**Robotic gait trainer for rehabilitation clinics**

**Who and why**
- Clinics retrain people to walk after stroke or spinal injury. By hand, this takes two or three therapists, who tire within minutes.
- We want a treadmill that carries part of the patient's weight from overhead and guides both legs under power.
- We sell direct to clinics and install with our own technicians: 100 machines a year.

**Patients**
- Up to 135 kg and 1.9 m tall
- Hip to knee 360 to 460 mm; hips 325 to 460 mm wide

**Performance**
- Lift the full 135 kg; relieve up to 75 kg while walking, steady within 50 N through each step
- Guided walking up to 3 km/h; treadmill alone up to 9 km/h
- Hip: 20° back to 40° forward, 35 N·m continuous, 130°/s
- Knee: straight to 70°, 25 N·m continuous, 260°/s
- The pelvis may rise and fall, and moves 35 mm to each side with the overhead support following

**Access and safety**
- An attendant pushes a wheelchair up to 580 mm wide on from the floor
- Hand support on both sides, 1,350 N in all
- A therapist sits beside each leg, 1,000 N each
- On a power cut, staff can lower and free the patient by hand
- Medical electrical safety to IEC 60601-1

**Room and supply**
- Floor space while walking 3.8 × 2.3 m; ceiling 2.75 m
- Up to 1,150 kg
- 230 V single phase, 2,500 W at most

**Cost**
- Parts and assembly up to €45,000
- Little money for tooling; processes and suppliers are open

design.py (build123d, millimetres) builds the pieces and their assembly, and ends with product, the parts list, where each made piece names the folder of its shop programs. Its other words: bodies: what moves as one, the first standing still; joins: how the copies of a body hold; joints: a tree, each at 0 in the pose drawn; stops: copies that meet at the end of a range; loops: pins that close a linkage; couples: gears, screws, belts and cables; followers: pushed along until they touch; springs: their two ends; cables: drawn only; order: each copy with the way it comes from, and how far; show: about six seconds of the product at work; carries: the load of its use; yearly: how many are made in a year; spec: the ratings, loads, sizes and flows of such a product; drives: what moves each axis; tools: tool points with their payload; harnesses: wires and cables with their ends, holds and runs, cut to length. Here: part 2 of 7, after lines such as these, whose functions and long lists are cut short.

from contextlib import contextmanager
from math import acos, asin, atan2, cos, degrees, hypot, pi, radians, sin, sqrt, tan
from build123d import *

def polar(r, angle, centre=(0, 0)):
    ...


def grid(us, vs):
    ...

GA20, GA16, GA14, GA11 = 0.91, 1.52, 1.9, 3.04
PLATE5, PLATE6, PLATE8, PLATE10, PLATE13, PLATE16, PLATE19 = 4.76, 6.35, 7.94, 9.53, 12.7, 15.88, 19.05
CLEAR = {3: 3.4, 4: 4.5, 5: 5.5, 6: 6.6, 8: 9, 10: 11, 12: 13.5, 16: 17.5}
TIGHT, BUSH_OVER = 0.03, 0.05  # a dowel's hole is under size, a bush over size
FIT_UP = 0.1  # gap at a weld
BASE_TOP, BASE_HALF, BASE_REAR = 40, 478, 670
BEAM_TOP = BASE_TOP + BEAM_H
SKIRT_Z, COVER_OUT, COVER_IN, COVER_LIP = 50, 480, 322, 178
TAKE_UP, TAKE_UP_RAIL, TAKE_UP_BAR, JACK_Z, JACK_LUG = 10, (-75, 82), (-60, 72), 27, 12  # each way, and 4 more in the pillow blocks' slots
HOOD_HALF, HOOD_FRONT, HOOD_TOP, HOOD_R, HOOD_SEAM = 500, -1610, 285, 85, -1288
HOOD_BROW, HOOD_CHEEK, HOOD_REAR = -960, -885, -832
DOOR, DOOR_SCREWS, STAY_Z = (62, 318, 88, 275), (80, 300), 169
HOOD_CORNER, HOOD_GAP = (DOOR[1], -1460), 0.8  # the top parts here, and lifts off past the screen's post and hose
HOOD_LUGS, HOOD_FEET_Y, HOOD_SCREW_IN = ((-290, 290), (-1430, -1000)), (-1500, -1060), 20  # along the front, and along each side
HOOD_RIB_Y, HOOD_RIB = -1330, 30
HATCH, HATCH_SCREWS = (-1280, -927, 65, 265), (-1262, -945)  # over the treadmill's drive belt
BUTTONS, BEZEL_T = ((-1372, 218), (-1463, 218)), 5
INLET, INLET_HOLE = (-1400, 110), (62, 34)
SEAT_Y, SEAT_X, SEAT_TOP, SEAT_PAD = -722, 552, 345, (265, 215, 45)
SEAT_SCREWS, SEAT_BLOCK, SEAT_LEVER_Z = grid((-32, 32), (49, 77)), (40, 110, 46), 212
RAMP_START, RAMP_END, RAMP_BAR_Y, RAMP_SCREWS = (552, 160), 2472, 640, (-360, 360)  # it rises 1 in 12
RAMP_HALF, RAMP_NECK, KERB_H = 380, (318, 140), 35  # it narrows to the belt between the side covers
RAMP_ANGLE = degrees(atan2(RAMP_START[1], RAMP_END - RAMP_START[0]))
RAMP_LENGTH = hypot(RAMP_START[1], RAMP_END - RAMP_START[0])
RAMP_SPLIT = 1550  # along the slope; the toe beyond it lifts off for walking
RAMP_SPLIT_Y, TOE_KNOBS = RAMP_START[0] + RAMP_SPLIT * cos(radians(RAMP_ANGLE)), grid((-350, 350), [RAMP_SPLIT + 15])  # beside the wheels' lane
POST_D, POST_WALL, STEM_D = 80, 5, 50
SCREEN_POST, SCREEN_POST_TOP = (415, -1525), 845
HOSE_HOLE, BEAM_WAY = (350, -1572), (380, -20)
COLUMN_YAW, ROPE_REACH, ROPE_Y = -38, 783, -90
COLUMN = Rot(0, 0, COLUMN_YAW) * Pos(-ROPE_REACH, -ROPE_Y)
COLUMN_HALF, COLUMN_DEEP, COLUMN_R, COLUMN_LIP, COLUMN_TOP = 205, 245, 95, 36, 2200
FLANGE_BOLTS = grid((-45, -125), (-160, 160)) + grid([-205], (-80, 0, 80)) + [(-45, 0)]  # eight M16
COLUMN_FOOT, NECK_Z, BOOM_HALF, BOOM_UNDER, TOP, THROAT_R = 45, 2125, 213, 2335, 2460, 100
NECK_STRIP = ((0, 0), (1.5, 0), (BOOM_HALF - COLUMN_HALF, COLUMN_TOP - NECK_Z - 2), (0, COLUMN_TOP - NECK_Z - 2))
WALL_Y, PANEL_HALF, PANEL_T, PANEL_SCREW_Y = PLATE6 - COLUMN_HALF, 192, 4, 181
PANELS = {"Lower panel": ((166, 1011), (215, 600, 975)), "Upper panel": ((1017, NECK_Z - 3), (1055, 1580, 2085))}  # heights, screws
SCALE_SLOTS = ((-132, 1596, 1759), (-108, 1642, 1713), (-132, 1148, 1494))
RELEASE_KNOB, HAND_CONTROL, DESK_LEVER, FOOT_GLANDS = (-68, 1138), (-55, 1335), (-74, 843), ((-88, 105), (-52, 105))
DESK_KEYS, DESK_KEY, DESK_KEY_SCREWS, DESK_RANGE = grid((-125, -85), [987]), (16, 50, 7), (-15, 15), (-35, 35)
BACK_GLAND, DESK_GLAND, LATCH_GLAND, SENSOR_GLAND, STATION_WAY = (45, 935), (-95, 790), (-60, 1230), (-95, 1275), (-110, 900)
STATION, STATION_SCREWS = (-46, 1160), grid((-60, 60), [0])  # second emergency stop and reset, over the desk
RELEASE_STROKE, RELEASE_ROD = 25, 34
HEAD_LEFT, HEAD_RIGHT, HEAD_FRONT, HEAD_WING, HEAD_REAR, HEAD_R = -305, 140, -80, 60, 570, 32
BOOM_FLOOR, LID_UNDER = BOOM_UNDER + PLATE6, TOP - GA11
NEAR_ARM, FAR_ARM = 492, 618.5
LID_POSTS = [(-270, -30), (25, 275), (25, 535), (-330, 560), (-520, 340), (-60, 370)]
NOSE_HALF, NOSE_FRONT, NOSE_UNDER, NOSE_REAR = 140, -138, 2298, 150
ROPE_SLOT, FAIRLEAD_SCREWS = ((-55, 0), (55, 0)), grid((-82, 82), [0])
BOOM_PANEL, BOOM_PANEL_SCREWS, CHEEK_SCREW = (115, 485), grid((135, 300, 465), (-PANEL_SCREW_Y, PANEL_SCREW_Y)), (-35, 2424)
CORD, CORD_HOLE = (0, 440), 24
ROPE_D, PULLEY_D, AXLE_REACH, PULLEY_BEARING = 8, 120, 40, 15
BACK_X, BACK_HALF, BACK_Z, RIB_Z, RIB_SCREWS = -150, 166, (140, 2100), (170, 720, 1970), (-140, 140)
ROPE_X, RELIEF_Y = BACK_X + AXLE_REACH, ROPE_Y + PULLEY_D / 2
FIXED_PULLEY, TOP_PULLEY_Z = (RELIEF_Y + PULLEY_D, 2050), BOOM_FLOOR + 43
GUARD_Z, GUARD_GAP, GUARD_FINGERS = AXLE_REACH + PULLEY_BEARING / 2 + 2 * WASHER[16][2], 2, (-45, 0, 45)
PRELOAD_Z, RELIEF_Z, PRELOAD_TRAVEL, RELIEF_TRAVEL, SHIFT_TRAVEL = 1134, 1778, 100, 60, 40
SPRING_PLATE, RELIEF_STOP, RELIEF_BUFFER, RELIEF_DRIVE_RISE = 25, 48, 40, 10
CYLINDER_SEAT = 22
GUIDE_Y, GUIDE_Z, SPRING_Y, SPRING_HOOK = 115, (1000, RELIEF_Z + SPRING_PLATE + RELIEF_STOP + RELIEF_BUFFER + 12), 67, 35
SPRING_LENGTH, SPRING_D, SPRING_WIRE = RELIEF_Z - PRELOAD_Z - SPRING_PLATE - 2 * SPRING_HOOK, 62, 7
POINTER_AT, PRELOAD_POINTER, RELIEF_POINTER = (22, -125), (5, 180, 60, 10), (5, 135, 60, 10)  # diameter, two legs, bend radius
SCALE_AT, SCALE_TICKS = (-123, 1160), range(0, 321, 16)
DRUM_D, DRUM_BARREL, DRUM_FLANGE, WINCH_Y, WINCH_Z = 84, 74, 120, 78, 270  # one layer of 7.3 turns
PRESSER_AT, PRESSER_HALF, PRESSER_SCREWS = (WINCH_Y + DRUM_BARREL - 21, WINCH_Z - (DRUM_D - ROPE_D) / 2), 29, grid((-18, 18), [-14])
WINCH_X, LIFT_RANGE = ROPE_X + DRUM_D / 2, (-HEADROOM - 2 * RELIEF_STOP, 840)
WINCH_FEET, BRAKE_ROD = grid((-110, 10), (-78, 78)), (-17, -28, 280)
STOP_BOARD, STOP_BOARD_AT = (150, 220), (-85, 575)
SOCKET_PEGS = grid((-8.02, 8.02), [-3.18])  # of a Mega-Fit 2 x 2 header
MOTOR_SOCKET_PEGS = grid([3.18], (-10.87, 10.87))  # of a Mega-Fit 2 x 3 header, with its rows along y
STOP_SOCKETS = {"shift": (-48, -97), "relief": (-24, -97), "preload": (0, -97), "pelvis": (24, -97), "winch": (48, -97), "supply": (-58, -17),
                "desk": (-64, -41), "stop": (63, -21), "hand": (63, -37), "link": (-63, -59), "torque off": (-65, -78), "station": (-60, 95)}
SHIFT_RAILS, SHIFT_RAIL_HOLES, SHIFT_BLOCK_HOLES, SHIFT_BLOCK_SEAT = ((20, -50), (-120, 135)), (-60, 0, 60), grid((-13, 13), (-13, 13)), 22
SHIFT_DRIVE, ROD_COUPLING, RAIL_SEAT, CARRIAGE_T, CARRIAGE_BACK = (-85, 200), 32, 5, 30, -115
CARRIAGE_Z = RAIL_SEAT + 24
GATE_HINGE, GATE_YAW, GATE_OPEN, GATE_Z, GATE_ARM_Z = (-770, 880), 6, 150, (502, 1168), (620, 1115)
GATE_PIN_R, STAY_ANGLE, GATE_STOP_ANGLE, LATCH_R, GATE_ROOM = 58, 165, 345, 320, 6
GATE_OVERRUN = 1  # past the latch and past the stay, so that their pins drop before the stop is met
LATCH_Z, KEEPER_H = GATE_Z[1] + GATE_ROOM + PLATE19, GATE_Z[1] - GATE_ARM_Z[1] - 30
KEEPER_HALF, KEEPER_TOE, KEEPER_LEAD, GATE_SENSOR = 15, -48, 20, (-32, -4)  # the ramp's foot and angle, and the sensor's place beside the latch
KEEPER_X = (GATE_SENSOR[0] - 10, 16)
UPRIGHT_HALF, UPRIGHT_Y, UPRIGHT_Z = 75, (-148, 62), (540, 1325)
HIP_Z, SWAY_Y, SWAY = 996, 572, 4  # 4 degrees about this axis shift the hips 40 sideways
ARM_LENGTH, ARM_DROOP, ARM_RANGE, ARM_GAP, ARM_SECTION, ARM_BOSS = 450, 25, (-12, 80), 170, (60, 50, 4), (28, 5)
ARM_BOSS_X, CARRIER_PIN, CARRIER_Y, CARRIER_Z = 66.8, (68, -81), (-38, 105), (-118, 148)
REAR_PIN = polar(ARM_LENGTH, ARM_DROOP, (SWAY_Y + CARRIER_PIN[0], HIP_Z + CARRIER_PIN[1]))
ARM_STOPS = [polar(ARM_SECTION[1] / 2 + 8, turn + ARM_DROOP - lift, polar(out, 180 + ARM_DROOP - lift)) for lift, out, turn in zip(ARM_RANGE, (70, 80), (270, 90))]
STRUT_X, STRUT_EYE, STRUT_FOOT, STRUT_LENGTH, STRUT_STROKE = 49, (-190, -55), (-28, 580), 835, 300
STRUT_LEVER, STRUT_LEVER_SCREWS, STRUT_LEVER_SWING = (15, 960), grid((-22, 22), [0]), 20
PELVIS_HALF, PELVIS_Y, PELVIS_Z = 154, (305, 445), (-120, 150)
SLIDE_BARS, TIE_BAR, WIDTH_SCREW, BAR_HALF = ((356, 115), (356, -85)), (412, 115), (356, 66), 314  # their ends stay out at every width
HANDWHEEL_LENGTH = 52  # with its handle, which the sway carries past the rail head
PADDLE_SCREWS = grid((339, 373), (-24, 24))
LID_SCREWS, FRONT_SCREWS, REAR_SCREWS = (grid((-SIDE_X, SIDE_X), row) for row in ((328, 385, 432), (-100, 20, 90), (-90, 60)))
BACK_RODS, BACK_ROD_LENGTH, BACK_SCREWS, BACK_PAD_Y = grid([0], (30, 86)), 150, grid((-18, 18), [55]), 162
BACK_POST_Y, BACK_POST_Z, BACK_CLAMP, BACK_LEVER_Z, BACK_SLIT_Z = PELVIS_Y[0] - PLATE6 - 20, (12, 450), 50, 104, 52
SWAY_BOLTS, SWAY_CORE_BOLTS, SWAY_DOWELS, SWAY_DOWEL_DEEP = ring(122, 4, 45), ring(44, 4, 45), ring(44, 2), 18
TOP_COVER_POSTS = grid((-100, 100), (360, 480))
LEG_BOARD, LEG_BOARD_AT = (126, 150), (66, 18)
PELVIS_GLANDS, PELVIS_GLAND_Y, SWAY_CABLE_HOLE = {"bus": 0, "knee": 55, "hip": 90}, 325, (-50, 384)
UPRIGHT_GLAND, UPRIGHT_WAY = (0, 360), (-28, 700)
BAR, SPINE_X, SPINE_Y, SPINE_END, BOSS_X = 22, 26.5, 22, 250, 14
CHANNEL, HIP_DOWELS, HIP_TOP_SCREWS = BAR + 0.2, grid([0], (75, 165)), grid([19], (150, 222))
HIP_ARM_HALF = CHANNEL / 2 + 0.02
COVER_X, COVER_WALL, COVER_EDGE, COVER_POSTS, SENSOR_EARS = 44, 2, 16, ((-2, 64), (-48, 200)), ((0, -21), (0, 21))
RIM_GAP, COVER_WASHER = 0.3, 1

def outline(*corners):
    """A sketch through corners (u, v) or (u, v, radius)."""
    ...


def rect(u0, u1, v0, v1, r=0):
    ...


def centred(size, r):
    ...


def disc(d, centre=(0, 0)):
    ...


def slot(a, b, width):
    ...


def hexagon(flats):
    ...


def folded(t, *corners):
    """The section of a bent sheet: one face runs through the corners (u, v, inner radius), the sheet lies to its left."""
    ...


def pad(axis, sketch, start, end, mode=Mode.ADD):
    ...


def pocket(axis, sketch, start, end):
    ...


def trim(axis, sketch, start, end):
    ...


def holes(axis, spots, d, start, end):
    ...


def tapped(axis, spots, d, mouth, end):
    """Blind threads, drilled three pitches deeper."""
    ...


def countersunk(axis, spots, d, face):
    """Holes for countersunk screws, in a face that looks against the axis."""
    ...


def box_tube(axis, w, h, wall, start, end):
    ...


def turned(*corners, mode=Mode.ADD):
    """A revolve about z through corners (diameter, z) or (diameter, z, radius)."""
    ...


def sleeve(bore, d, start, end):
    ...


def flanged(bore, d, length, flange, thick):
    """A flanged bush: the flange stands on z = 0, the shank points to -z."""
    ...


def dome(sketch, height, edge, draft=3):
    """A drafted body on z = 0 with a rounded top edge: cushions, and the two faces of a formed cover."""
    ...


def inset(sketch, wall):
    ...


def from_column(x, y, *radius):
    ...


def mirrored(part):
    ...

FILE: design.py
def make_hood_corner():
    x, y = HOOD_CORNER
    with BuildPart() as piece:
        pad("z", outline((x, HOOD_FRONT), (HOOD_HALF, HOOD_FRONT, HOOD_R), (HOOD_HALF, y), (x, y, 10)), -GA14, 0)
        holes("z", [SCREEN_POST], POST_D + 2, -GA14, 0)
        holes("z", [HOSE_HOLE], 32, -GA14, 0)
    return piece.part


def make_hood_rib():
    with BuildPart() as piece:
        box_tube("x", HOOD_RIB, HOOD_RIB, 2, 8 - HOOD_HALF, HOOD_HALF - 8)
    return piece.part


def make_hood_lug():
    with BuildPart() as piece:
        pad("z", outline((-20, 0), (20, 0), (10, HOOD_SCREW_IN + 10, 6), (-10, HOOD_SCREW_IN + 10, 6)), -PLATE5, 0)
        holes("z", [(0, HOOD_SCREW_IN)], 5, -PLATE5, 0)
    return piece.part


def make_hood_foot():
    with BuildPart() as piece:
        pad("x", folded(GA11, (0, 30), (0, 0, 3.2), (HOOD_SCREW_IN + 10, 0)), -15, 15)
        holes("z", [(0, HOOD_SCREW_IN)], 6.5, 0, GA11)
    return piece.part


def make_hood_gusset():
    with BuildPart() as piece:
        pad("x", outline((HOOD_REAR, BEAM_TOP + 3), (HOOD_CHEEK, HOOD_TOP - GA14, 2.5), (HOOD_BROW - 8, HOOD_TOP - GA14), (HOOD_REAR - 8, BEAM_TOP + 3)), -GA14 / 2, GA14 / 2)
    return piece.part


def make_service_door():
    with BuildPart() as piece:
        pad("y", rect(*DOOR, 4), -GA14, 0)
        holes("y", grid(DOOR_SCREWS, [STAY_Z]), 7, -GA14, 0)
    return piece.part


def make_side_hatch():
    with BuildPart() as piece:
        pad("x", rect(*HATCH, 4), 0, GA14)
        holes("x", grid(HATCH_SCREWS, [STAY_Z]), 7, 0, GA14)
        pocket("x", [slot((y, 105), (y, 225), 6) for y in range(-1168, -1030, 16)], 0, GA14)  # vents
    return piece.part


def make_button_bezel():
    with BuildPart() as piece:
        turned((22.3, 0), (68, 0), (68, BEZEL_T - 1.5), (63, BEZEL_T), (22.3, BEZEL_T))
    return piece.part


def make_push_button():
    with BuildPart() as piece:
        turned((0, -40), (22, -40), (22, 0), (30, 0), (29, 5, 2), (0, 5))
    return piece.part


def make_button_nut():
    with BuildPart() as piece:
        pad("z", hexagon(27), 0, 5)
        holes("z", [(0, 0)], 22, 0, 5)
    return piece.part


def make_mains_inlet():
    long, wide = INLET_HOLE
    with BuildPart() as piece:
        pad("z", centred((wide - 0.2, long - 0.2), 1), -35, 0)
        pad("z", centred((wide + 4, long + 4), 2), 0, 3)
        pad("y", outline((-wide / 2 - 0.5, -GA14), (1 - wide / 2, -8), (wide / 2 - 1, -8), (wide / 2 + 0.5, -GA14)), -8, 8)
        pocket("z", rect(-14.75, 14.75, -27, -5.5, 3.5), -20, 3)  # for an IEC 60320 C19 connector
        pad("z", rect(-12, 12, 6, 25, 1), 3, 6)
    return piece.part


def make_seat_bracket():
    top = SEAT_TOP - SEAT_PAD[2]
    with BuildPart() as piece:
        pad("y", folded(PLATE5, (0, 22), (0, top, 6), (-245, top)), -100, 100)
        trim("x", outline((-82, 22, 5), (82, 22, 5), (100, top - 40), (100, top), (-100, top), (-100, top - 40)), -245, 0)
        holes("x", SEAT_SCREWS, CLEAR[8], -PLATE5, 0)
        holes("x", [(0, SEAT_LEVER_Z)], 8.4, -PLATE5, 0)
    return piece.part


def make_seat_gusset():
    top, inner = SEAT_TOP - SEAT_PAD[2] - PLATE5, COVER_OUT + 2 - SEAT_X
    with BuildPart() as piece:
        pad("y", outline((-PLATE5, 24), (-PLATE5, top, 7), (-235, top), (-235, top - 15), (inner, top - 60, 12), (inner, 50)), -PLATE5 / 2, PLATE5 / 2)
    return piece.part


def cushion(length, width, thick, corner):
    with BuildPart() as piece:
        add(dome(rect(-length / 2, length / 2, -width / 2, width / 2, corner), thick, 10))
    return piece.part


def make_seat_pad():
    return cushion(*SEAT_PAD, 18)


def ramp_sheet(thick, start, half):
    (neck, shoulder), end = RAMP_NECK, RAMP_SPLIT - 1
    corners = [(neck, start, 5), (neck, shoulder, 5), (half, shoulder), (half, end, 5)]
    with BuildPart() as piece:
        pad("z", outline(*corners, *[(-c[0], *c[1:]) for c in corners[::-1]]), 0, thick)
    return piece.part


def make_ramp_plate():
    return ramp_sheet(PLATE5, 0, RAMP_HALF)


def make_ramp_mat():
    return ramp_sheet(3, 10, RAMP_HALF - 8)


def make_ramp_ledge():
    """The ramp's toe lies on it, held by two star knobs."""
    with BuildPart() as piece:
        pad("z", rect(2 - RAMP_HALF, RAMP_HALF - 2, RAMP_SPLIT - 30, RAMP_SPLIT + 30), -PLATE8, 0)
        holes("z", TOE_KNOBS, 6, -PLATE8, 0)
    return piece.part


def toe_sheet(thick, half):
    with BuildPart() as piece:
        pad("z", rect(-half, half, RAMP_SPLIT + 1, round(RAMP_LENGTH) - 2, 5), 0, thick)
    return piece.part


def make_ramp_toe():
    with BuildPart() as piece:
        add(toe_sheet(PLATE5, RAMP_HALF))
        holes("z", TOE_KNOBS, CLEAR[6], 0, PLATE5)
    return piece.part


def make_ramp_toe_mat():
    with BuildPart() as piece:
        add(toe_sheet(3, RAMP_HALF - 8))
        holes("z", TOE_KNOBS, 14, 0, 3)
    return piece.part


def under_ramp(y, rise=0, *radius):
    return y, (RAMP_END - y) * tan(radians(RAMP_ANGLE)) + rise, *radius


def make_ramp_rib():
    """Its end is stepped down, and carries the ledge."""
    seat, heel, step, toe = BASE_TOP + PLATE8, BASE_REAR + TAKE_UP + 4, RAMP_SPLIT_Y - 35, RAMP_SPLIT_Y + 25
    under = -PLATE8 / cos(radians(RAMP_ANGLE))
    with BuildPart() as piece:
        pad("x", outline(under_ramp(590), (590, seat), (heel, seat, 3), (heel, 0), (toe, 0), under_ramp(toe, under), under_ramp(step, under, 3), under_ramp(step)), -PLATE5 / 2, PLATE5 / 2)
    return piece.part


def make_ramp_kerb():
    start, end = RAMP_START[0] + RAMP_NECK[1], RAMP_SPLIT_Y - 1
    with BuildPart() as piece:
        pad("x", outline(under_ramp(start, KERB_H, 10), under_ramp(start, -20), under_ramp(end, -20), under_ramp(end, KERB_H)), -PLATE5 / 2, PLATE5 / 2)
    return piece.part


def make_ramp_toe_rib():
    start, toe = RAMP_SPLIT_Y + 40, RAMP_END - 80
    with BuildPart() as piece:
        pad("x", outline(under_ramp(start), (start, 0), (toe, 0), under_ramp(toe)), -PLATE5 / 2, PLATE5 / 2)
    return piece.part


def make_ramp_toe_kerb():
    start, toe = RAMP_SPLIT_Y + 1, RAMP_END - 10
    with BuildPart() as piece:
        pad("x", outline(under_ramp(start, KERB_H), under_ramp(start, -20), (toe - 130, 0), (toe, 0), under_ramp(toe, KERB_H, 25)), -PLATE5 / 2, PLATE5 / 2)
    return piece.part


def make_post_ring():
    with BuildPart() as piece:
        turned((POST_D + 0.3, 0), (92, 0), (92, 28), (88, 30), (POST_D + 0.3, 30))
    return piece.part


# ---- Column, boom and head ----


def to_column(x, y, *radius):
    return (*tuple((COLUMN.inverse() * Pos(x, y)).position)[:2], *radius)


def column_plan(half, front, less=0.0):
    """The column's D-shaped plan, that much inside its skin."""
    r = COLUMN_R + half - COLUMN_HALF - less
    return outline((front, half - less), (less - COLUMN_DEEP, half - less, r), (less - COLUMN_DEEP, less - half, r), (front, less - half))


def make_column_shell():
    half, lip, bend = COLUMN_HALF, COLUMN_HALF - COLUMN_LIP, COLUMN_R - PLATE6
    way, end = DESK_KEY[0] / 2 + 0.2, DESK_KEY[1] / 2
    with BuildPart() as piece:
        pad("z", folded(PLATE6, (0, lip), (0, half, 8), (-COLUMN_DEEP, half, bend), (-COLUMN_DEEP, -half, bend), (0, -half, 8), (0, -lip)), COLUMN_FOOT, COLUMN_TOP)
        pocket("y", [slot((x, low), (x, high), 11) for x, low, high in SCALE_SLOTS], -half, 7 - half)
        pocket("y", [Pos(*spot) * rect(-way, way, DESK_RANGE[0] - end, DESK_RANGE[1] + end) for spot in DESK_KEYS], -half, 7 - half)
        holes("y", [DESK_LEVER], 8.4, -half, 7 - half)
        holes("y", [*FOOT_GLANDS, RELEASE_KNOB], 12, -half, 7 - half)
        holes("y", [LATCH_GLAND, SENSOR_GLAND], 12, half - 7, half)
        holes("x", [STATION], 20, -COLUMN_DEEP, 7 - COLUMN_DEEP)
        holes("x", [(STATION[0] + y, STATION[1] + z) for y, z in STATION_SCREWS], 5, -COLUMN_DEEP, 7 - COLUMN_DEEP)
        holes("x", [BACK_GLAND, DESK_GLAND], 16, -COLUMN_DEEP, 7 - COLUMN_DEEP)
        holes("x", [spot for _, heights in PANELS.values() for spot in grid((-PANEL_SCREW_Y, PANEL_SCREW_Y), heights)], 5, -PLATE6, 0)
    return piece.part


def flange(half, front, d):
    with BuildPart() as piece:
        pad("z", column_plan(half, front, PLATE6 + FIT_UP), 0, PLATE16)
        pocket("z", rect(-165, -75, -120, 120, 15), 0, PLATE16)
        holes("z", FLANGE_BOLTS, d, 0, PLATE16)
    return piece.part


def make_column_foot():
    return flange(COLUMN_HALF, -18, CLEAR[16])


def make_column_cap():
    return flange(COLUMN_HALF, -18, 16)


def make_boom_foot():
    return flange(BOOM_HALF, -PLATE6 - FIT_UP, CLEAR[16])


def make_column_rib():
    with BuildPart() as piece:
        pad("z", column_plan(COLUMN_HALF, 0, PLATE6 + FIT_UP), -PLATE16 / 2, PLATE16 / 2)
        pocket("z", rect(BACK_X - PLATE8, 0, -COLUMN_HALF, COLUMN_HALF), -PLATE16, PLATE16)
        tapped("x", grid(RIB_SCREWS, [0]), 8, BACK_X - PLATE8, BACK_X - PLATE8 - 15)
    return piece.part


def make_column_header():
    with BuildPart() as piece:
        pad("x", rect(COLUMN_LIP - COLUMN_HALF + FIT_UP, COLUMN_HALF - COLUMN_LIP - FIT_UP, 0, COLUMN_TOP - NECK_Z), -PLATE6, 0)
    return piece.part


def make_neck_strip():
    with BuildPart() as piece:
        pad("x", outline(*NECK_STRIP), -67, 67)
    return piece.part


def column_panel(name):
    with BuildPart() as piece:
        pad("x", rect(-PANEL_HALF, PANEL_HALF, *PANELS[name][0], 4), 0, PANEL_T)
        holes("x", grid((-PANEL_SCREW_Y, PANEL_SCREW_Y), PANELS[name][1]), 7, 0, PANEL_T)
    return piece.part


def make_lower_panel():
    return column_panel("Lower panel")


def make_upper_panel():
    return column_panel("Upper panel")


def make_boom_wall():
    bend, high, floor = COLUMN_R + BOOM_HALF - COLUMN_HALF - PLATE6, LID_UNDER - COLUMN_TOP, BOOM_FLOOR - COLUMN_TOP
    with BuildPart() as piece:
        pad("z", folded(PLATE6, (FAR_ARM, BOOM_HALF), (-COLUMN_DEEP, BOOM_HALF, bend), (-COLUMN_DEEP, -BOOM_HALF, bend), (NEAR_ARM, -BOOM_HALF)), 0, high)
        pocket("y", outline((-PLATE6, 0), (700, 0), (700, floor), (-PLATE6, floor, THROAT_R + PLATE6)), -BOOM_HALF, BOOM_HALF)
    return piece.part


def head_plan():
    return outline((HEAD_LEFT, HEAD_FRONT), (HEAD_RIGHT, HEAD_FRONT), (HEAD_RIGHT, 100, 7), (HEAD_WING, 240), (HEAD_WING, HEAD_REAR, 7), (HEAD_LEFT, HEAD_REAR))


def actuator_feet(travel):
    """Across and along a servo cylinder, from the shoulder of its rod at mid stroke."""
    return grid((-20, 20), (-travel - 40, -3 * travel - 100))


def floor_screws():
    """Under the boom, in the column's frame: those of the lid posts and of the shift drive."""
    return [to_column(*spot) for spot in LID_POSTS + [(SHIFT_DRIVE[0] - ROD_COUPLING + along, SHIFT_DRIVE[1] + across) for across, along in actuator_feet(SHIFT_TRAVEL)]]


def make_boom_floor():
    head = COLUMN.inverse()
    with BuildPart() as piece:
        pad("y", folded(PLATE6, (0, COLUMN_TOP - BOOM_UNDER), (0, 0, THROAT_R), (FAR_ARM, 0)), -BOOM_HALF, BOOM_HALF)
        pad("z", head * head_plan(), 0, PLATE6)
        pocket("z", head * rect(5 - NOSE_HALF, 58, -22, 96, 10), 0, PLATE6)
        holes("z", [to_column(*CORD), to_column(CORD[0], CORD[1] + 60)], CORD_HOLE, 0, PLATE6)
        holes("z", [to_column(x + dx, y) for dx, (x, y) in grid(SHIFT_RAIL_HOLES, SHIFT_RAILS)], 7, 0, PLATE6)  # run-out for the rail pads' taps
        holes("z", floor_screws(), CLEAR[6], 0, PLATE6)
        holes("z", [to_column(CORD[0] + x, CORD[1] + 45) for x in (-35, 35)] + BOOM_PANEL_SCREWS, 5, 0, PLATE6)
    return piece.part


def make_boom_panel():
    with BuildPart() as piece:
        pad("z", rect(*BOOM_PANEL, -PANEL_HALF, PANEL_HALF, 4), -PANEL_T, 0)
        holes("z", BOOM_PANEL_SCREWS, 7, -PANEL_T, 0)
        holes("z", [spot for spot in floor_screws() if spot[0] < BOOM_PANEL[1]], 14, -PANEL_T, 0)
    return piece.part


def make_head_cheek():
    """It carries the boom's near web on to the nose."""
    front, rear, high = HEAD_FRONT + GA11 + 0.3, from_column(NEAR_ARM, -BOOM_HALF)[1], LID_UNDER - BOOM_FLOOR
    with BuildPart() as piece:
        pad("x", outline((front, 0), (rear, 0), (rear, high), (front, high, HEAD_R)), 0, GA11)
        holes("x", [(CHEEK_SCREW[0], CHEEK_SCREW[1] - BOOM_FLOOR)], 7, 0, GA11)
    return piece.part


def make_lid_tab():
    with BuildPart() as piece:
        pad("z", rect(0, 10, -10, 10), -10, LID_UNDER - CHEEK_SCREW[1])
        holes("x", [(0, 0)], 6, 0, 10)
    return piece.part


def make_head_wall():
    with BuildPart() as piece:
        pad("z", folded(GA11, (HEAD_RIGHT, HEAD_FRONT + GA11 + 0.3), (HEAD_RIGHT, 100, 4), (HEAD_WING, 240, 4), (HEAD_WING, HEAD_REAR, 4), (-233.4, HEAD_REAR)), 0, LID_UNDER - BOOM_FLOOR)
        fillet(piece.edges().filter_by(Axis.X).group_by(Axis.Y)[0].sort_by(Axis.Z)[-1], HEAD_R)
    return piece.part


def make_boom_lid():
    with BuildPart() as piece:
        pad("z", COLUMN * column_plan(BOOM_HALF, FAR_ARM), 0, GA11)
        pad("z", head_plan(), 0, GA11)
        pocket("z", rect(HEAD_LEFT, HEAD_RIGHT, HEAD_FRONT, HEAD_FRONT + 50), 0, GA11)
        pad("x", folded(GA11, (HEAD_FRONT + 50, GA11), (HEAD_FRONT, GA11, HEAD_R), (HEAD_FRONT, BOOM_FLOOR + 0.5 - LID_UNDER)), HEAD_LEFT, HEAD_RIGHT)
        holes("z", LID_POSTS, 7, 0, GA11)
    return piece.part


def make_lid_post():
    high = LID_UNDER - BOOM_FLOOR
    with BuildPart() as piece:
        pad("z", hexagon(17), 0, high)
        tapped("z", [(0, 0)], 6, 0, 14)
        tapped("z", [(0, 0)], 6, high, high - 14)
    return piece.part


def nose_line(less=0.0):
    """The nose from its top edge round the front to the boom's underside."""
    low = NOSE_UNDER - BOOM_UNDER
    return (HEAD_FRONT - FIT_UP, 86 - less), (NOSE_FRONT + less, 86 - less, 48), (NOSE_FRONT + less, low + less, 48), (NOSE_REAR - less, low + less, 25), (NOSE_REAR - less, -FIT_UP)


def make_nose_wrap():
    with BuildPart() as piece:
        pad("x", folded(GA14, *nose_line()), -NOSE_HALF, NOSE_HALF)
        pocket("z", slot(*ROPE_SLOT, 36), -50, 0)
        holes("z", FAIRLEAD_SCREWS, CLEAR[5], -50, 0)
        pocket("y", slot((-50, 24), (50, 24), 12), NOSE_FRONT, NOSE_FRONT + 3)
    return piece.part


def make_nose_end():
    with BuildPart() as piece:
        pad("x", outline(*nose_line(GA14), (HEAD_FRONT - FIT_UP, -FIT_UP)), 0, GA11)
    return piece.part


def make_nose_window():
    with BuildPart() as piece:
        pad("y", rect(-70, 70, -10, 10, 2), 0, 3)
    return piece.part


def make_fairlead():
    with BuildPart() as piece:
        pad("z", rect(-92, 92, -24, 24, 10), 0, 14)
        pocket("z", slot(*ROPE_SLOT, 18), 0, 14)
        fillet([edge for face in piece.faces().filter_by(Axis.Z) for edge in face.inner_wires()[0].edges()], 6.5)
        holes("z", FAIRLEAD_SCREWS, 5, 0, 14)
    return piece.part


def make_pulley_lug():
    high = TOP_PULLEY_Z - COLUMN_TOP - PLATE16
    with BuildPart() as piece:
        pad("y", rect(-22, 22, 0, high + 22, 3), 0, PLATE16)
        holes("y", [(0, high)], 16, 0, PLATE16)
    return piece.part


def make_rope_pulley():
    root, seat = PULLEY_D - ROPE_D, -PULLEY_BEARING / 2
    with BuildPart() as piece:
        turned((45, -10), (PULLEY_D + 10, -10), (PULLEY_D + 10, -7), (root - 1, -4, 4.2), (root - 1, 4, 4.2), (PULLEY_D + 10, 7), (PULLEY_D + 10, 10), (53, 10), (52.04, 9.5), (52.04, seat), (45, seat))
    return piece.part


def make_pulley_axle():
    seat, end = AXLE_REACH - PULLEY_BEARING / 2, AXLE_REACH + PULLEY_BEARING / 2 - 0.2
    with BuildPart() as piece:
        turned((CLEAR[16], 0), (36, 0), (36, seat - 10), (31, seat - 6), (31, seat), (25.01, seat), (25.01, end - 0.5), (24, end), (CLEAR[16], end))  # seat of a 6205
    return piece.part


def make_rope_guard():
    """Its three fingers lie across the pulley's rim, closer than half the rope's diameter."""
    reach = PULLEY_D / 2 + 5 + GUARD_GAP
    with BuildPart() as finger:
        pad("y", folded(GA11, (0, 0), (reach, 0, 3.2), (reach, AXLE_REACH - GUARD_Z - 13)), -9, 9)
    with BuildPart() as piece:
        pad("z", disc(56), 0, GA11)
        with Locations(*[Rot(0, 0, angle) for angle in GUARD_FINGERS]):
            add(finger.part)
        holes("z", [(0, 0)], 16.3, 0, GA11)
    return piece.part


def make_pulley_bearing_outer():
    return sleeve(33.7, 52, 0, PULLEY_BEARING)


def make_pulley_bearing_inner():
    return sleeve(25, 33.6, 0, PULLEY_BEARING)


def make_backplate():
    stop_holes = [(STOP_BOARD_AT[0] + u, STOP_BOARD_AT[1] + v) for u, v in board_holes(STOP_BOARD)]
    with BuildPart() as piece:
        pad("x", rect(-BACK_HALF, BACK_HALF, *BACK_Z, 8), -PLATE8, 0)
        holes("x", grid(RIB_SCREWS, RIB_Z), CLEAR[8], -PLATE8, 0)
        holes("x", [FIXED_PULLEY], CLEAR[16], -PLATE8, 0)
        holes("x", [(WINCH_Y + y, WINCH_Z + z) for y, z in WINCH_FEET], 8, -PLATE8, 0)
        holes("x", [(RELIEF_Y + y + dy, z) for y, z in grid((-GUIDE_Y, GUIDE_Y), GUIDE_Z) for dy in (-13.5, 13.5)], 5, -PLATE8, 0)
        for z, travel in ((PRELOAD_Z, PRELOAD_TRAVEL), (RELIEF_Z + RELIEF_DRIVE_RISE, RELIEF_TRAVEL)):
            holes("x", [(RELIEF_Y + across, z + along) for across, along in actuator_feet(travel)], 6, -PLATE8, 0)
        holes("x", [(PRESSER_AT[0] + y, PRESSER_AT[1] + z) for y, z in PRESSER_SCREWS], 5, -PLATE8, 0)
        holes("x", stop_holes, 3, -PLATE8, 0)
        holes("x", [BACK_GLAND, DESK_GLAND, STATION_WAY], 30, -PLATE8, 0)
    return piece.part


def board_holes(size):
    x, y = size[0] / 2 - 5, size[1] / 2 - 5
    return grid((-x, x), (-y, 0, y) if y > 75 else (-y, y)) + [(0, 0)]


def bare_board(size, *power_sockets, motor_sockets=()):
    pegs = [(x + u, y + v) for sockets, spots in ((power_sockets, SOCKET_PEGS), (motor_sockets, MOTOR_SOCKET_PEGS)) for x, y in sockets for u, v in spots]
    with BuildPart() as piece:
        pad("z", rect(-size[0] / 2, size[0] / 2, -size[1] / 2, size[1] / 2), 0, 1.6)
        holes("z", board_holes(size), 3.2, 0, 1.6)
        holes("z", pegs, 3, 0, 1.6)
    return piece.part


def make_stop_board():
    return bare_board(STOP_BOARD, STOP_SOCKETS["pelvis"])


def make_guide_block():
    with BuildPart() as piece:
        pad("z", rect(-AXLE_REACH, 14, -20, 20), -12, 12)
        holes("z", [(0, 0)], 16.1, -4, 12)
        holes("x", grid((-13.5, 13.5), [0]), CLEAR[5], -AXLE_REACH, 14)
    return piece.part


def make_guide_rod():
    return sleeve(0, 16, -4, GUIDE_Z[1] - GUIDE_Z[0] + 3.8)


def make_guide_bush():
    return flanged(16.05, 22 + BUSH_OVER, 19, 28, 3)


def make_relief_buffer():
    return sleeve(15.6, 38, -RELIEF_BUFFER, 0)  # it grips its rod


def make_spring_plate():
    with BuildPart() as piece:
        pad("y", rect(-30, 30, 0, SPRING_PLATE), -GUIDE_Y - 20, GUIDE_Y + 20)
        for spots, d in ((grid([0], (-GUIDE_Y, GUIDE_Y)), 22), (grid([0], (-SPRING_Y, 0, SPRING_Y)), 10), ([POINTER_AT], 5.1)):
            holes("z", spots, d, 0, SPRING_PLATE)
    return piece.part


def make_preload_pointer():
    return bent_rod(*PRELOAD_POINTER, 90)


def make_relief_pointer():
    return bent_rod(*RELIEF_POINTER, 90)


def make_relief_scale():
    with BuildPart() as piece:
        pad("y", rect(0, 24, -8, SCALE_TICKS[-1] + 8, 2), -1, 0)
        pocket("y", [rect(3, 17 if z % 32 == 0 else 11, z - 0.75, z + 0.75) for z in SCALE_TICKS], -1, 0)
    return piece.part


def make_spring_eye():
    with BuildPart() as piece:
        turned((0, -17), (10, -17), (10, 0), (25, 0), (20, 8), (0, 8))
        with Locations((0, 0, SPRING_HOOK - 10)):
            Torus(18.5, 5.5, rotation=(0, 90, 0))
    return piece.part


def make_relief_spring():
    return sleeve(SPRING_D - 2 * SPRING_WIRE, SPRING_D, 0, SPRING_LENGTH)


def cylinder_case(travel, through=True):
    """A servo cylinder, with its foot toward -x; z = 0 is the rod's shoulder at mid stroke. Its screws go through it, or into its foot."""
    nose, tail = -travel - 10, -3 * travel - 130
    with BuildPart() as piece:
        pad("z", rect(-AXLE_REACH, 30, -30, 30, 5), tail, nose)
        if through:
            holes("x", actuator_feet(travel), CLEAR[6], -AXLE_REACH, 30)
            holes("x", actuator_feet(travel), 11, CYLINDER_SEAT, 30)
        else:
            holes("x", actuator_feet(travel), 6, -AXLE_REACH, 12 - AXLE_REACH)
        holes("z", [(0, 0)], 20.1, nose - 10, nose)
        holes("z", [(0, 0)], 30.1, nose - 20 - 2 * travel, nose - 10)
    return piece.part

def cylinder_rod(travel):
    piston = -2 * travel - 20
    with BuildPart() as piece:
        turned((0, piston - 10), (30, piston - 10), (30, piston), (20, piston), (20, 0), (10, 0), (10, 12), (0, 12))
    return piece.part


def make_preload_drive():
    return cylinder_case(PRELOAD_TRAVEL)


def make_preload_drive_rod():
    return cylinder_rod(PRELOAD_TRAVEL)


def make_relief_drive():
    return cylinder_case(RELIEF_TRAVEL)


def make_relief_drive_rod():
    return cylinder_rod(RELIEF_TRAVEL)


def make_shift_drive():
    return cylinder_case(SHIFT_TRAVEL, through=False)


def make_shift_drive_rod():
    return cylinder_rod(SHIFT_TRAVEL)


def make_rope_force_sensor():
    with BuildPart() as piece:
        turned((0, -12), (10, -12), (10, 0), (40, 0), (40, 30), (10, 30), (10, 42), (0, 42))
    return piece.part


def make_pulley_hanger():
    with BuildPart() as piece:
        pad("y", outline((-20, 0), (AXLE_REACH + 16, 0, 4), (AXLE_REACH + 16, 108), (AXLE_REACH, 108), (AXLE_REACH, 16, 8), (-20, 16)), -18, 18)
        holes("z", [(0, 0)], 10, 0, 16)
        holes("x", [(0, 90)], 16, AXLE_REACH, AXLE_REACH + 16)
    return piece.part


def make_winch_motor():
    foot, (x, y, top) = BACK_X - WINCH_X, BRAKE_ROD
    with BuildPart() as piece:
        pad("y", rect(foot + 8, 50, -60, 60, 12), -100, 0)
        pad("x", rect(-122, 22, -90, 90, 5), foot, foot + 12)
        pad("z", disc(80, (-32, -45)), 60, top)
        pad("z", disc(16, (x, y)), top, top + RELEASE_STROKE + 25)  # guide of the brake's release rod, and seat of the cable's sheath
        holes("z", [(x, y)], 10.1, top, top + RELEASE_STROKE + 15)
        holes("z", [(x, y)], 5.2, top, top + RELEASE_STROKE + 25)
        holes("x", WINCH_FEET, CLEAR[8], foot, foot + 12)
        holes("y", [(0, 0)], 32.1, -50, 0)
    return piece.part


def make_brake_release():
    return sleeve(0, 10, 0, 15)


def make_winch_shaft():
    with BuildPart() as piece:
        turned((0, -50), (32, -50), (32, 5), (25, 5), (25, DRUM_BARREL + 13), (0, DRUM_BARREL + 13))
        holes("x", [(0, 15)], 8, -15, 15)
    return piece.part


def make_winch_drum():
    cheek, end = DRUM_BARREL + 5, DRUM_BARREL + 10
    with BuildPart() as piece:
        turned((26, 0), (DRUM_FLANGE, 0), (DRUM_FLANGE, 5), (DRUM_D - ROPE_D, 5), (DRUM_D - ROPE_D, cheek), (DRUM_FLANGE, cheek), (DRUM_FLANGE, end), (25, end), (25, 0.5))
        holes("x", [(0, 10)], 8 - TIGHT, -60, 60)  # cross pin
        holes("z", [polar(DRUM_D / 2 + 2, 45)], ROPE_D + 1, cheek, end)  # the rope is knotted behind it, and three turns stay on the drum
    return piece.part


def make_rope_presser():
    """A leaf under the drum. The rope's turns bend it down by 8, and it holds them on the barrel with 30 N when the rope is slack."""
    reach = WINCH_X - BACK_X + 15
    with BuildPart() as piece:
        pad("y", folded(GA20, (reach + 12, -7), (reach, 0, 4), (0, 0, 4), (0, -24)), -PRESSER_HALF, PRESSER_HALF)
        holes("x", PRESSER_SCREWS, CLEAR[5], 0, GA20)
    return piece.part


def make_rail_pad():
    """Both pads are milled and tapped in one set-up once the boom is welded: a seat and a reference edge for each rail."""
    with BuildPart() as piece:
        pad("z", rect(-85, 85, -16, 16), 0, PLATE8)
        pocket("z", rect(-85, 85, -16, 7.5), RAIL_SEAT, PLATE8)
        holes("z", grid(SHIFT_RAIL_HOLES, [0]), 4, 0, PLATE8)
    return piece.part


def make_rod_coupling():
    """It floats sideways and tilts inside its case, so that the drive's rod doesn't guide the carriage."""
    with BuildPart() as piece:
        turned((0, -ROD_COUPLING), (24, -ROD_COUPLING), (24, -5), (10, -5), (10, 12), (0, 12))
        pad("z", hexagon(17), -5, 0)
        holes("z", [(0, 0)], 10, -ROD_COUPLING, 14 - ROD_COUPLING)
    return piece.part


def make_shift_rail():
    with BuildPart() as piece:
        pad("x", outline((-7.5, 0), (7.5, 0), (7.5, 7), (5.5, 9), (7.5, 11), (7.5, 15), (-7.5, 15), (-7.5, 11), (-5.5, 9), (-7.5, 7)), -80, 80)
        holes("z", grid(SHIFT_RAIL_HOLES, [0]), 4.5, 0, 15)
        holes("z", grid(SHIFT_RAIL_HOLES, [0]), 7.5, 9.7, 15)
    return piece.part


def make_shift_block():
    with BuildPart() as piece:
        pad("x", rect(-17, 17, 4.3, 24), -30, 30)
        pocket("x", outline((-7.55, 0), (7.55, 0), (7.55, 7), (5.6, 9), (7.55, 11), (7.55, 15.05), (-7.55, 15.05), (-7.55, 11), (-5.6, 9), (-7.55, 7)), -30, 30)
        holes("z", SHIFT_BLOCK_HOLES, 4, 17, 24)
    return piece.part


def make_head_carriage():
    """Its frame lies along the boom, with the rope at the origin; a finger keeps the rope in the pulley."""
    def turn(x, y, *radius):
        return (*polar(hypot(x, y), degrees(atan2(y, x)) - COLUMN_YAW), *radius)
    floor = BOOM_FLOOR - TOP_PULLEY_Z
    low, high, hub = floor + CARRIAGE_Z, floor + CARRIAGE_Z + CARRIAGE_T, -PULLEY_D / 2
    (front, rear), seat = SHIFT_RAILS, SHIFT_BLOCK_SEAT
    with BuildPart() as piece:
        pad("z", outline(turn(front[0] + seat, front[1] - seat, 5), turn(front[0] + seat, front[1] + seat, 5), (22, 12, 3), (6.5, 12, 3), (6.5, -AXLE_REACH, 12),
                         (hub - 78, -AXLE_REACH, 12), (hub - 78, 32, 12), (hub - 30, 32, 5), (hub - 30, 95, 5), turn(-45, 220, 5), turn(SHIFT_DRIVE[0], 220, 5),
                         turn(SHIFT_DRIVE[0], rear[1] + seat, 12), turn(rear[0] - 36, rear[1] + seat, 12), (hub - 160, CARRIAGE_BACK, 30), (hub + 30, CARRIAGE_BACK, 12)), low, high)
        holes("z", [turn(x + dx, y + dy) for (x, y), (dx, dy) in grid(SHIFT_RAILS, SHIFT_BLOCK_HOLES)], CLEAR[4], low, high)
        tapped("y", [(hub, 0)], 16, -AXLE_REACH, -AXLE_REACH - 24)
        with Locations(Rot(0, 0, -COLUMN_YAW) * Pos(*SHIFT_DRIVE, floor + AXLE_REACH) * Rot(0, -90, 0)):
            Hole(5, 15)
            Hole(4.25, 19.5)
    return piece.part


def make_cord_balancer():
    with BuildPart() as piece:
        pad("z", rect(-45, 45, 30, 60, 4), 0, 4)
        pad("x", disc(100, (45, 53)), -18, 14)
        holes("z", grid((-35, 35), [45]), CLEAR[5], 0, 4)
    return piece.part


def make_cord_eyelet():
    # Its flared mouth leads the cord out sideways when the gate is open
    d = CORD_HOLE - 0.3
    with BuildPart() as piece:
        turned((6, 3, 2), (6, -9, 8), (d, -9), (d, 0), (30, 0), (30, 3))
    return piece.part


def gate_bracket(*wing):
    """Its frame lies on the gate's axis, square to the column."""
    x, y = to_column(*GATE_HINGE)
    pad("z", outline((-78, -78, 60), (150, -110), *wing, (-78, 78, 60)), 0, PLATE19)
    pocket("z", Pos(-x, -y) * column_plan(COLUMN_HALF, 0, -FIT_UP), 0, PLATE19)
    holes("z", [(0, 0)], 20, 0, PLATE19)


def make_hinge_bracket():
    with BuildPart() as piece:
        gate_bracket((150, 30), (60, 78, 40))
    return piece.part


def make_latch_bracket():
    """Its wing runs along the column's side, and holds the latch over the shut gate's arm."""
    shut = GATE_YAW - COLUMN_YAW
    with BuildPart() as piece:
        gate_bracket((300, 30), (255, 295, 32), (40, 78, 40))
        holes("z", [polar(LATCH_R, shut), polar(GATE_PIN_R, shut + STAY_ANGLE)], 16, 0, PLATE19)
        holes("z", [polar(GATE_PIN_R, shut + GATE_STOP_ANGLE)], 12 - TIGHT, 0, PLATE19)
        holes("z", [polar(GATE_SENSOR[1], shut + 90, polar(LATCH_R + GATE_SENSOR[0], shut))], 12, 0, PLATE19)
    return piece.part


# ---- Gate and parallelogram ----


def make_gate_post():
    with BuildPart() as piece:
        box_tube("z", 70, 70, 6, 0, GATE_Z[1] - GATE_Z[0] - 2 * PLATE16)
    return piece.part


def make_gate_disc():
    """Its notch ends the swing, and its hole takes the pin that holds the gate open."""
    first, last = GATE_STOP_ANGLE - GATE_OPEN - GATE_OVERRUN - 6, GATE_STOP_ANGLE + GATE_OVERRUN + 6
    with BuildPart() as piece:
        pad("z", disc(146), 0, PLATE16)
        pocket("z", outline((0, 0), polar(200, first), polar(200, 270), polar(200, last)), 0, PLATE16)
        pad("z", disc(100), 0, PLATE16)
        holes("z", [(0, 0)], 25, 0, PLATE16)
        holes("z", [polar(GATE_PIN_R, STAY_ANGLE - GATE_OPEN)], 10.1, 0, PLATE16)
    return piece.part


def make_gate_arm():
    with BuildPart() as piece:
        box_tube("x", 60, 60, 5, 35, 800)
        pocket("z", Rot(0, 0, -GATE_YAW) * rect(-UPRIGHT_HALF - GATE_HINGE[0], 900, -200, 300), -40, 40)
    return piece.part


def keeper_ramp():
    """What is milled off the bar, half from each end."""
    ramp = Pos(-KEEPER_HALF, 0) * Rot(0, 0, KEEPER_LEAD) * rect(-48, 12, 0, 22, 10)
    return [(ramp, end, sum(KEEPER_X) / 2 + lap) for end, lap in zip(KEEPER_X, (0.5, -0.5))]


def make_latch_keeper():
    """Its ramp lifts the latch pin as the gate is pushed to. The gate sensor sees its flat top, on which the pin is either lifted or in its bush."""
    with BuildPart() as piece:
        pad("x", rect(KEEPER_TOE, KEEPER_HALF, -KEEPER_H, 0), *KEEPER_X)
        for notch in keeper_ramp():
            pocket("x", *notch)
        holes("z", [(0, 0)], 15, -KEEPER_H, 0)
    return piece.part


def make_gate_sensor():
    with BuildPart() as piece:
        pad("z", disc(12), 2 - GATE_ROOM - PLATE19, 12)
        pad("z", hexagon(17), 0, 4)
    return piece.part


def make_gate_bush():
    return flanged(20.06, 25 + BUSH_OVER, 12, 32, 3)


def tapped_rod(d, start, end, screw):
    with BuildPart() as piece:
        pad("z", disc(d), start, end)
        tapped("z", [(0, 0)], screw, start, start + 16)
        tapped("z", [(0, 0)], screw, end, end - 16)
    return piece.part


def make_hinge_shaft():
    return tapped_rod(20, -3 - PLATE19, LATCH_Z - GATE_Z[0], 6)


def make_pivot_pin():
    return tapped_rod(16, -UPRIGHT_HALF, UPRIGHT_HALF, 6)


def make_end_washer():
    return sleeve(6.4, 25, 0, 2)


def upright_half(*ways):
    front, rear = UPRIGHT_Y
    with BuildPart() as piece:
        pad("z", folded(PLATE5, (UPRIGHT_HALF, front), (UPRIGHT_HALF, rear, 6), (0, rear)), *UPRIGHT_Z)
        holes("x", [(y, REAR_PIN[1] + z) for y, z in ((0, 0), (0, ARM_GAP), *ARM_STOPS)], 16, -UPRIGHT_HALF, UPRIGHT_HALF)
        pocket("x", list(ways), 0, UPRIGHT_HALF)
    return piece.part


def make_left_upright_half():
    return upright_half(disc(14, STRUT_FOOT), disc(10, STRUT_LEVER), *[Pos(*STRUT_LEVER) * disc(5, spot) for spot in STRUT_LEVER_SCREWS])


def make_right_upright_half():
    return mirrored(upright_half(disc(22, STRUT_FOOT), disc(40, UPRIGHT_WAY)))


def make_upright_front():
    with BuildPart() as piece:
        pad("y", rect(PLATE5 + FIT_UP - UPRIGHT_HALF, UPRIGHT_HALF - PLATE5 - FIT_UP, 0, 400), 0, PLATE5)
        holes("y", [UPRIGHT_GLAND], 16, 0, PLATE5)
    return piece.part


def make_strut_boss():
    return flanged(8, 13.8, 4, 20, 15)


def make_strut_lug():
    y, z = STRUT_EYE
    with BuildPart() as piece:
        pad("x", outline((y - 35, 12, 4), (y - 12, z - 13, 10), (y + 12, z - 13, 10), (y + 35, 12, 4)), 0, PLATE13)
        holes("x", [STRUT_EYE], 8, 0, PLATE13)
    return piece.part


def shoulder_screw(d, length, screw, reach, head, high):
    with BuildPart() as piece:
        turned((0, -length - reach), (screw, -length - reach), (screw, -length), (d, -length), (d, 0), (head, 0), (head, high), (0, high))
        pocket("z", hexagon(d / 2), 0.4 * high, high)
    return piece.part


def make_strut_screw():
    return shoulder_screw(10, 12.5, 8, 13, 16, 7)


def parallel_arm():
    with BuildPart() as piece:
        box_tube("y", *ARM_SECTION, -ARM_LENGTH - 28, 28)
        holes("x", [(0, 0), (-ARM_LENGTH, 0)], ARM_BOSS[0], -30, 30)
    return piece.part


def make_lower_arm():
    return parallel_arm()


def make_upper_arm():
    return parallel_arm()


def make_arm_boss():
    return sleeve(20, ARM_BOSS[0], -ARM_BOSS_X, ARM_BOSS_X)


def make_arm_bush():
    return flanged(16.06, 20 + BUSH_OVER, 17, 27, 3)


def make_gas_spring_tube():
    with BuildPart() as piece:
        turned((0, -STRUT_STROKE - 150), (28, -STRUT_STROKE - 150), (28, -32), (0, -32))
        pad("x", slot((0, 0), (0, -30), 20), -6, 6)
        holes("x", [(0, 0)], 10.1, -6, 6)
        holes("z", [(0, 0)], 14.1, -STRUT_STROKE - 150, -STRUT_STROKE - 130)
        holes("z", [(0, 0)], 24.1, -STRUT_STROKE - 130, -120)
    return piece.part


def make_gas_spring_rod():
    piston = STRUT_LENGTH - STRUT_STROKE - 130
    with BuildPart() as piece:
        turned((0, 32), (14, 32), (14, piston), (24, piston), (24, piston + 10), (0, piston + 10))
        pad("x", rect(-11, 24, 28, 54, 3), -9, 9)  # release head
        pad("x", slot((0, 0), (0, 30), 20), -6, 6)
        holes("x", [(0, 0)], 10.1, -6, 6)
    return piece.part


def make_release_lever_base():
    with BuildPart() as piece:
        pad("z", rect(-30, 30, -14, 14, 6), 0, 4)
        pad("x", outline((-14, 4), (14, 4), (14, 36, 12), (-14, 36, 12)), -13, 13)
        pocket("z", rect(-8.1, 8.1, -14, 14), 4, 36)
        pad("x", disc(6, (0, 22)), -13, 13)
        holes("z", [(0, 0)], 5.2, 0, 4)
        holes("z", STRUT_LEVER_SCREWS, CLEAR[5], 0, 4)
    return piece.part


def make_release_lever():
    with BuildPart() as piece:
        pad("x", outline((-10, -10, 9), (12, -10, 9), (24, 4, 10), (95, 14, 3), (95, 21, 3), (-10, 10, 9)), -8, 8)
        holes("x", [(0, 0)], 6.1, -8, 8)
    return piece.part


def make_carrier():
    front, rear = CARRIER_Y
    with BuildPart() as piece:
        pad("z", folded(PLATE5, (-UPRIGHT_HALF, rear), (-UPRIGHT_HALF, front, 6), (UPRIGHT_HALF, front, 6), (UPRIGHT_HALF, rear)), *CARRIER_Z)
        holes("x", [CARRIER_PIN, (CARRIER_PIN[0], CARRIER_PIN[1] + ARM_GAP)], 16, -UPRIGHT_HALF, UPRIGHT_HALF)
    return piece.part


def make_carrier_end():
    half = UPRIGHT_HALF - PLATE5 - FIT_UP
    with BuildPart() as piece:
        pad("z", rect(-half, half, CARRIER_Y[0] + PLATE5 + FIT_UP, 33, 6), 0, PLATE19)
        holes("z", [(0, 0)], 16, 0, PLATE19)
        holes("z", SWAY_CORE_BOLTS, 6, 0, PLATE19)
        holes("z", SWAY_DOWELS, 8 - TIGHT, 0, PLATE19)
    return piece.part


# ---- Pelvis ----


def make_sway_drive():
    with BuildPart() as piece:
        turned((64.2, 0), (136, 0), (136, 10), (106, 10), (106, 49), (64.2, 49), (64.2, 20.05), (80.1, 20.05), (80.1, 4.95), (64.2, 4.95))
        holes("z", SWAY_BOLTS, CLEAR[8], 0, 10)
    return piece.part


def make_sway_drive_output():
    """A hole and a radial slot take the two dowels that carry its torque."""
    seat, (x, y) = SWAY_DOWELS
    with BuildPart() as piece:
        turned((0, -PLATE13 - 2), (64, -PLATE13 - 2), (64, 5), (80, 5), (80, 20), (64, 20), (64, 44), (0, 44))
        holes("z", SWAY_CORE_BOLTS, CLEAR[6], -PLATE13 - 2, 44)
        pocket("z", [disc(8.02, seat), slot((x - 0.5, y), (x + 0.5, y), 8.02)], -PLATE13 - 2, -2)
    return piece.part


def make_sway_pin():
    return shoulder_screw(20, 20, 16, 22, 30, 14)


def make_pelvis_side():
    half = PLATE19 / 2
    with BuildPart() as piece:
        pad("x", rect(*PELVIS_Y, *PELVIS_Z), -half, half)
        holes("x", [*SLIDE_BARS, TIE_BAR], 25.03, -half, half)
        holes("x", [WIDTH_SCREW], 12, -half, half)
        for mouth, end in ((PELVIS_Z[0], PELVIS_Z[0] + 14), (PELVIS_Z[1], PELVIS_Z[1] - 14)):
            tapped("z", [(0, y) for x, y in LID_SCREWS if x > 0], 6, mouth, end)
        tapped("y", [(0, z) for x, z in FRONT_SCREWS if x > 0], 6, PELVIS_Y[0], PELVIS_Y[0] + 14)
        tapped("y", [(0, z) for x, z in REAR_SCREWS if x > 0], 6, PELVIS_Y[1], PELVIS_Y[1] - 14)
    return piece.part


def pelvis_plan(tail):
    return outline((-PELVIS_HALF, PELVIS_Y[0], 22), (PELVIS_HALF, PELVIS_Y[0], 22), (PELVIS_HALF, PELVIS_Y[1] + tail, 60), (tail, SWAY_Y + tail, 40), (-tail, SWAY_Y + tail, 40), (-PELVIS_HALF, PELVIS_Y[1] + tail, 60))


def make_pelvis_top():
    with BuildPart() as piece:
        pad("z", pelvis_plan(80), 0, PLATE13)
        holes("z", LID_SCREWS, CLEAR[6], 0, PLATE13)
        holes("z", [(0, SWAY_Y)], 70, 0, PLATE13)
        holes("z", [(x, SWAY_Y + y) for x, y in SWAY_BOLTS] + [CORD], 8, 0, PLATE13)
        holes("z", TOP_COVER_POSTS, 4, 0, PLATE13)
        holes("z", [SWAY_CABLE_HOLE], 50, 0, PLATE13)
    return piece.part


def make_pelvis_bottom():
    with BuildPart() as piece:
        pad("z", pelvis_plan(30), -PLATE13, 0)
        holes("z", LID_SCREWS, CLEAR[6], -PLATE13, 0)
        holes("z", [(0, SWAY_Y)], 25, -PLATE13, 0)
        for name, x in PELVIS_GLANDS.items():
            holes("z", grid({-x, x}, [PELVIS_GLAND_Y]), 16 if name == "bus" else 20, -PLATE13, 0)
    return piece.part


def make_pelvis_front():
    with BuildPart() as piece:
        pad("y", rect(-PELVIS_HALF, PELVIS_HALF, *PELVIS_Z, 3), -PLATE6, 0)
        holes("y", FRONT_SCREWS, CLEAR[6], -PLATE6, 0)
        holes("y", BACK_SCREWS, CLEAR[8], -PLATE6, 0)
        holes("y", BACK_RODS, 17, -PLATE6, 0)
    return piece.part


def make_pelvis_rear():
    with BuildPart() as piece:
        pad("y", rect(-PELVIS_HALF, PELVIS_HALF, *PELVIS_Z, 3), 0, PLATE6)
        holes("y", REAR_SCREWS, CLEAR[6], 0, PLATE6)
        holes("y", [(side * LEG_BOARD_AT[0] + u, LEG_BOARD_AT[1] + v) for side in (-1, 1) for u, v in board_holes(LEG_BOARD)], 3, 0, PLATE6)
    return piece.part


def make_slide_bar():
    return tapped_rod(25, -BAR_HALF, BAR_HALF, 6)


def make_bar_end_plate():
    (y, z), low = SLIDE_BARS[0], WIDTH_SCREW[1] - 20
    with BuildPart() as piece:
        pad("x", outline((y - 20, low, 12), (y + 14, low, 12), (TIE_BAR[0] + 20, z - 12, 12), (TIE_BAR[0] + 20, z + 20, 12), (y - 20, z + 20, 12)), -PLATE13 / 2, PLATE13 / 2)
        holes("x", [SLIDE_BARS[0], TIE_BAR], CLEAR[6], -7, 7)
        holes("x", [WIDTH_SCREW], 12, -7, 7)
    return piece.part


def make_hip_carriage():
    with BuildPart() as piece:
        pad("x", rect(326, 386, -112, 142, 6), -25, 25)
        holes("x", SLIDE_BARS, 28, -25, 25)
        holes("x", [WIDTH_SCREW], 24, -25, 25)
        for side in (-1, 1):
            tapped("x", PADDLE_SCREWS, 8, side * 25, side * 7)
    return piece.part


def make_slide_bush():
    return sleeve(25.06, 28 + BUSH_OVER, -25, 25)


def make_width_nut():
    with BuildPart() as piece:
        turned((16, -15), (23, -15), (24.08, -13), (24.08, 15), (16, 15))
    return piece.part


def make_width_screw():
    span = BAR_HALF - PELVIS_HALF
    with BuildPart() as piece:
        turned((0, -16), (11, -16), (11.95, -15.5), (11.95, 0.2), (13, 0.2), (16, 1.7), (16, span - 1.7), (13, span - 0.2), (11.95, span - 0.2), (11.95, span + 37.5), (11, span + 38), (0, span + 38))
        holes("x", [(0, span + 20)], 4 - TIGHT, -6, 6)
    return piece.part


def make_handwheel():
    with BuildPart() as piece:
        turned((12, 0), (26, 0), (26, 18), (62, 20), (62, 11), (80, 11, 5), (80, 27, 5), (62, 27), (58, 25), (12, 25))
        pad("z", disc(14, (31, 0)), 25, HANDWHEEL_LENGTH)
        holes("x", [(0, 7)], 4, -13, 13)
    return piece.part


def make_hip_arm():
    """It fills the spine's channel, so that the two halves clamp it; two dowels take the hip's torque."""
    half, thick = BAR / 2, HIP_ARM_HALF
    with BuildPart() as piece:
        pad("x", outline((60, -half), (314, -half, 7), (314, -40, 20), (386, -40, 4), (386, 40, 4), (314, 40, 20), (314, half, 7), (60, half)), -thick, thick)
        holes("x", [(z, y) for y, z in HIP_DOWELS], 8 - TIGHT, -thick, thick)
        holes("x", PADDLE_SCREWS, CLEAR[8], -thick, thick)
        holes("x", PADDLE_SCREWS, 15, 2.5, thick)
    return piece.part


def make_back_post():
    with BuildPart() as piece:
        pad("z", rect(-30, 30, -20, 0), *BACK_POST_Z)
        holes("y", BACK_SCREWS, CLEAR[8], -20, 0)
        holes("y", BACK_RODS, 17, -20, 0)
    return piece.part


def back_clamp_slit():
    """It runs on past the upper bore, so that the two cheeks can bend; half of it is milled from each end."""
    slit = slot((0, BACK_SLIT_Z), (0, BACK_LEVER_Z + 14), 5)
    return [(slit, end, lap - BACK_CLAMP / 2) for end, lap in ((-BACK_CLAMP, 0.5), (0, -0.5))]


def make_back_clamp():
    """It guides the back pad's two rods, and its slit end closes on the upper one."""
    with BuildPart() as piece:
        pad("z", rect(-25, 25, -BACK_CLAMP, 0), BACK_POST_Z[0], BACK_LEVER_Z + 10)
        holes("y", BACK_RODS, 16.03, -BACK_CLAMP, 0)
        tapped("y", BACK_SCREWS, 8, 0, -22)
        for cut in back_clamp_slit():
            pocket("y", *cut)
        holes("x", [(-BACK_CLAMP / 2, BACK_LEVER_Z)], CLEAR[8], -25, 0)
        holes("x", [(-BACK_CLAMP / 2, BACK_LEVER_Z)], 8, 0, 25)
    return piece.part


def make_back_rod():
    return tapped_rod(16, 0, BACK_ROD_LENGTH, 6)


def make_back_plate():
    with BuildPart() as piece:
        pad("y", rect(-108, 108, -28, 188, 14), 0, PLATE13)
        countersunk("y", BACK_RODS, 6, 0)
    return piece.part


def make_back_pad():
    return cushion(230, 230, 48, 22)


def make_small_pad():
    return cushion(90, 90, 25, 22)


def pelvis_cover_body(wall=0):
    return dome(inset(pelvis_plan(80), wall) if wall else pelvis_plan(80), 62 - wall, COVER_EDGE - wall)


def make_pelvis_cover():
    with BuildPart() as piece:
        add(pelvis_cover_body())
        add(pelvis_cover_body(COVER_WALL), mode=Mode.SUBTRACT)
        pocket("z", disc(1600), 0, RIM_GAP)
        holes("z", TOP_COVER_POSTS, 5, 55, 62)
        holes("z", [CORD], 24, 55, 62)
    return piece.part


def hex_spacer(flats, d, length, stud_length):
    with BuildPart() as piece:
        pad("z", hexagon(flats), 0, length)
        pad("z", disc(d), -stud_length, 0)
        holes("z", [(0, 0)], d, max(length - 3 * d, 2), length)
    return piece.part


def make_long_spacer():
    return hex_spacer(7, 4, 60, 8)
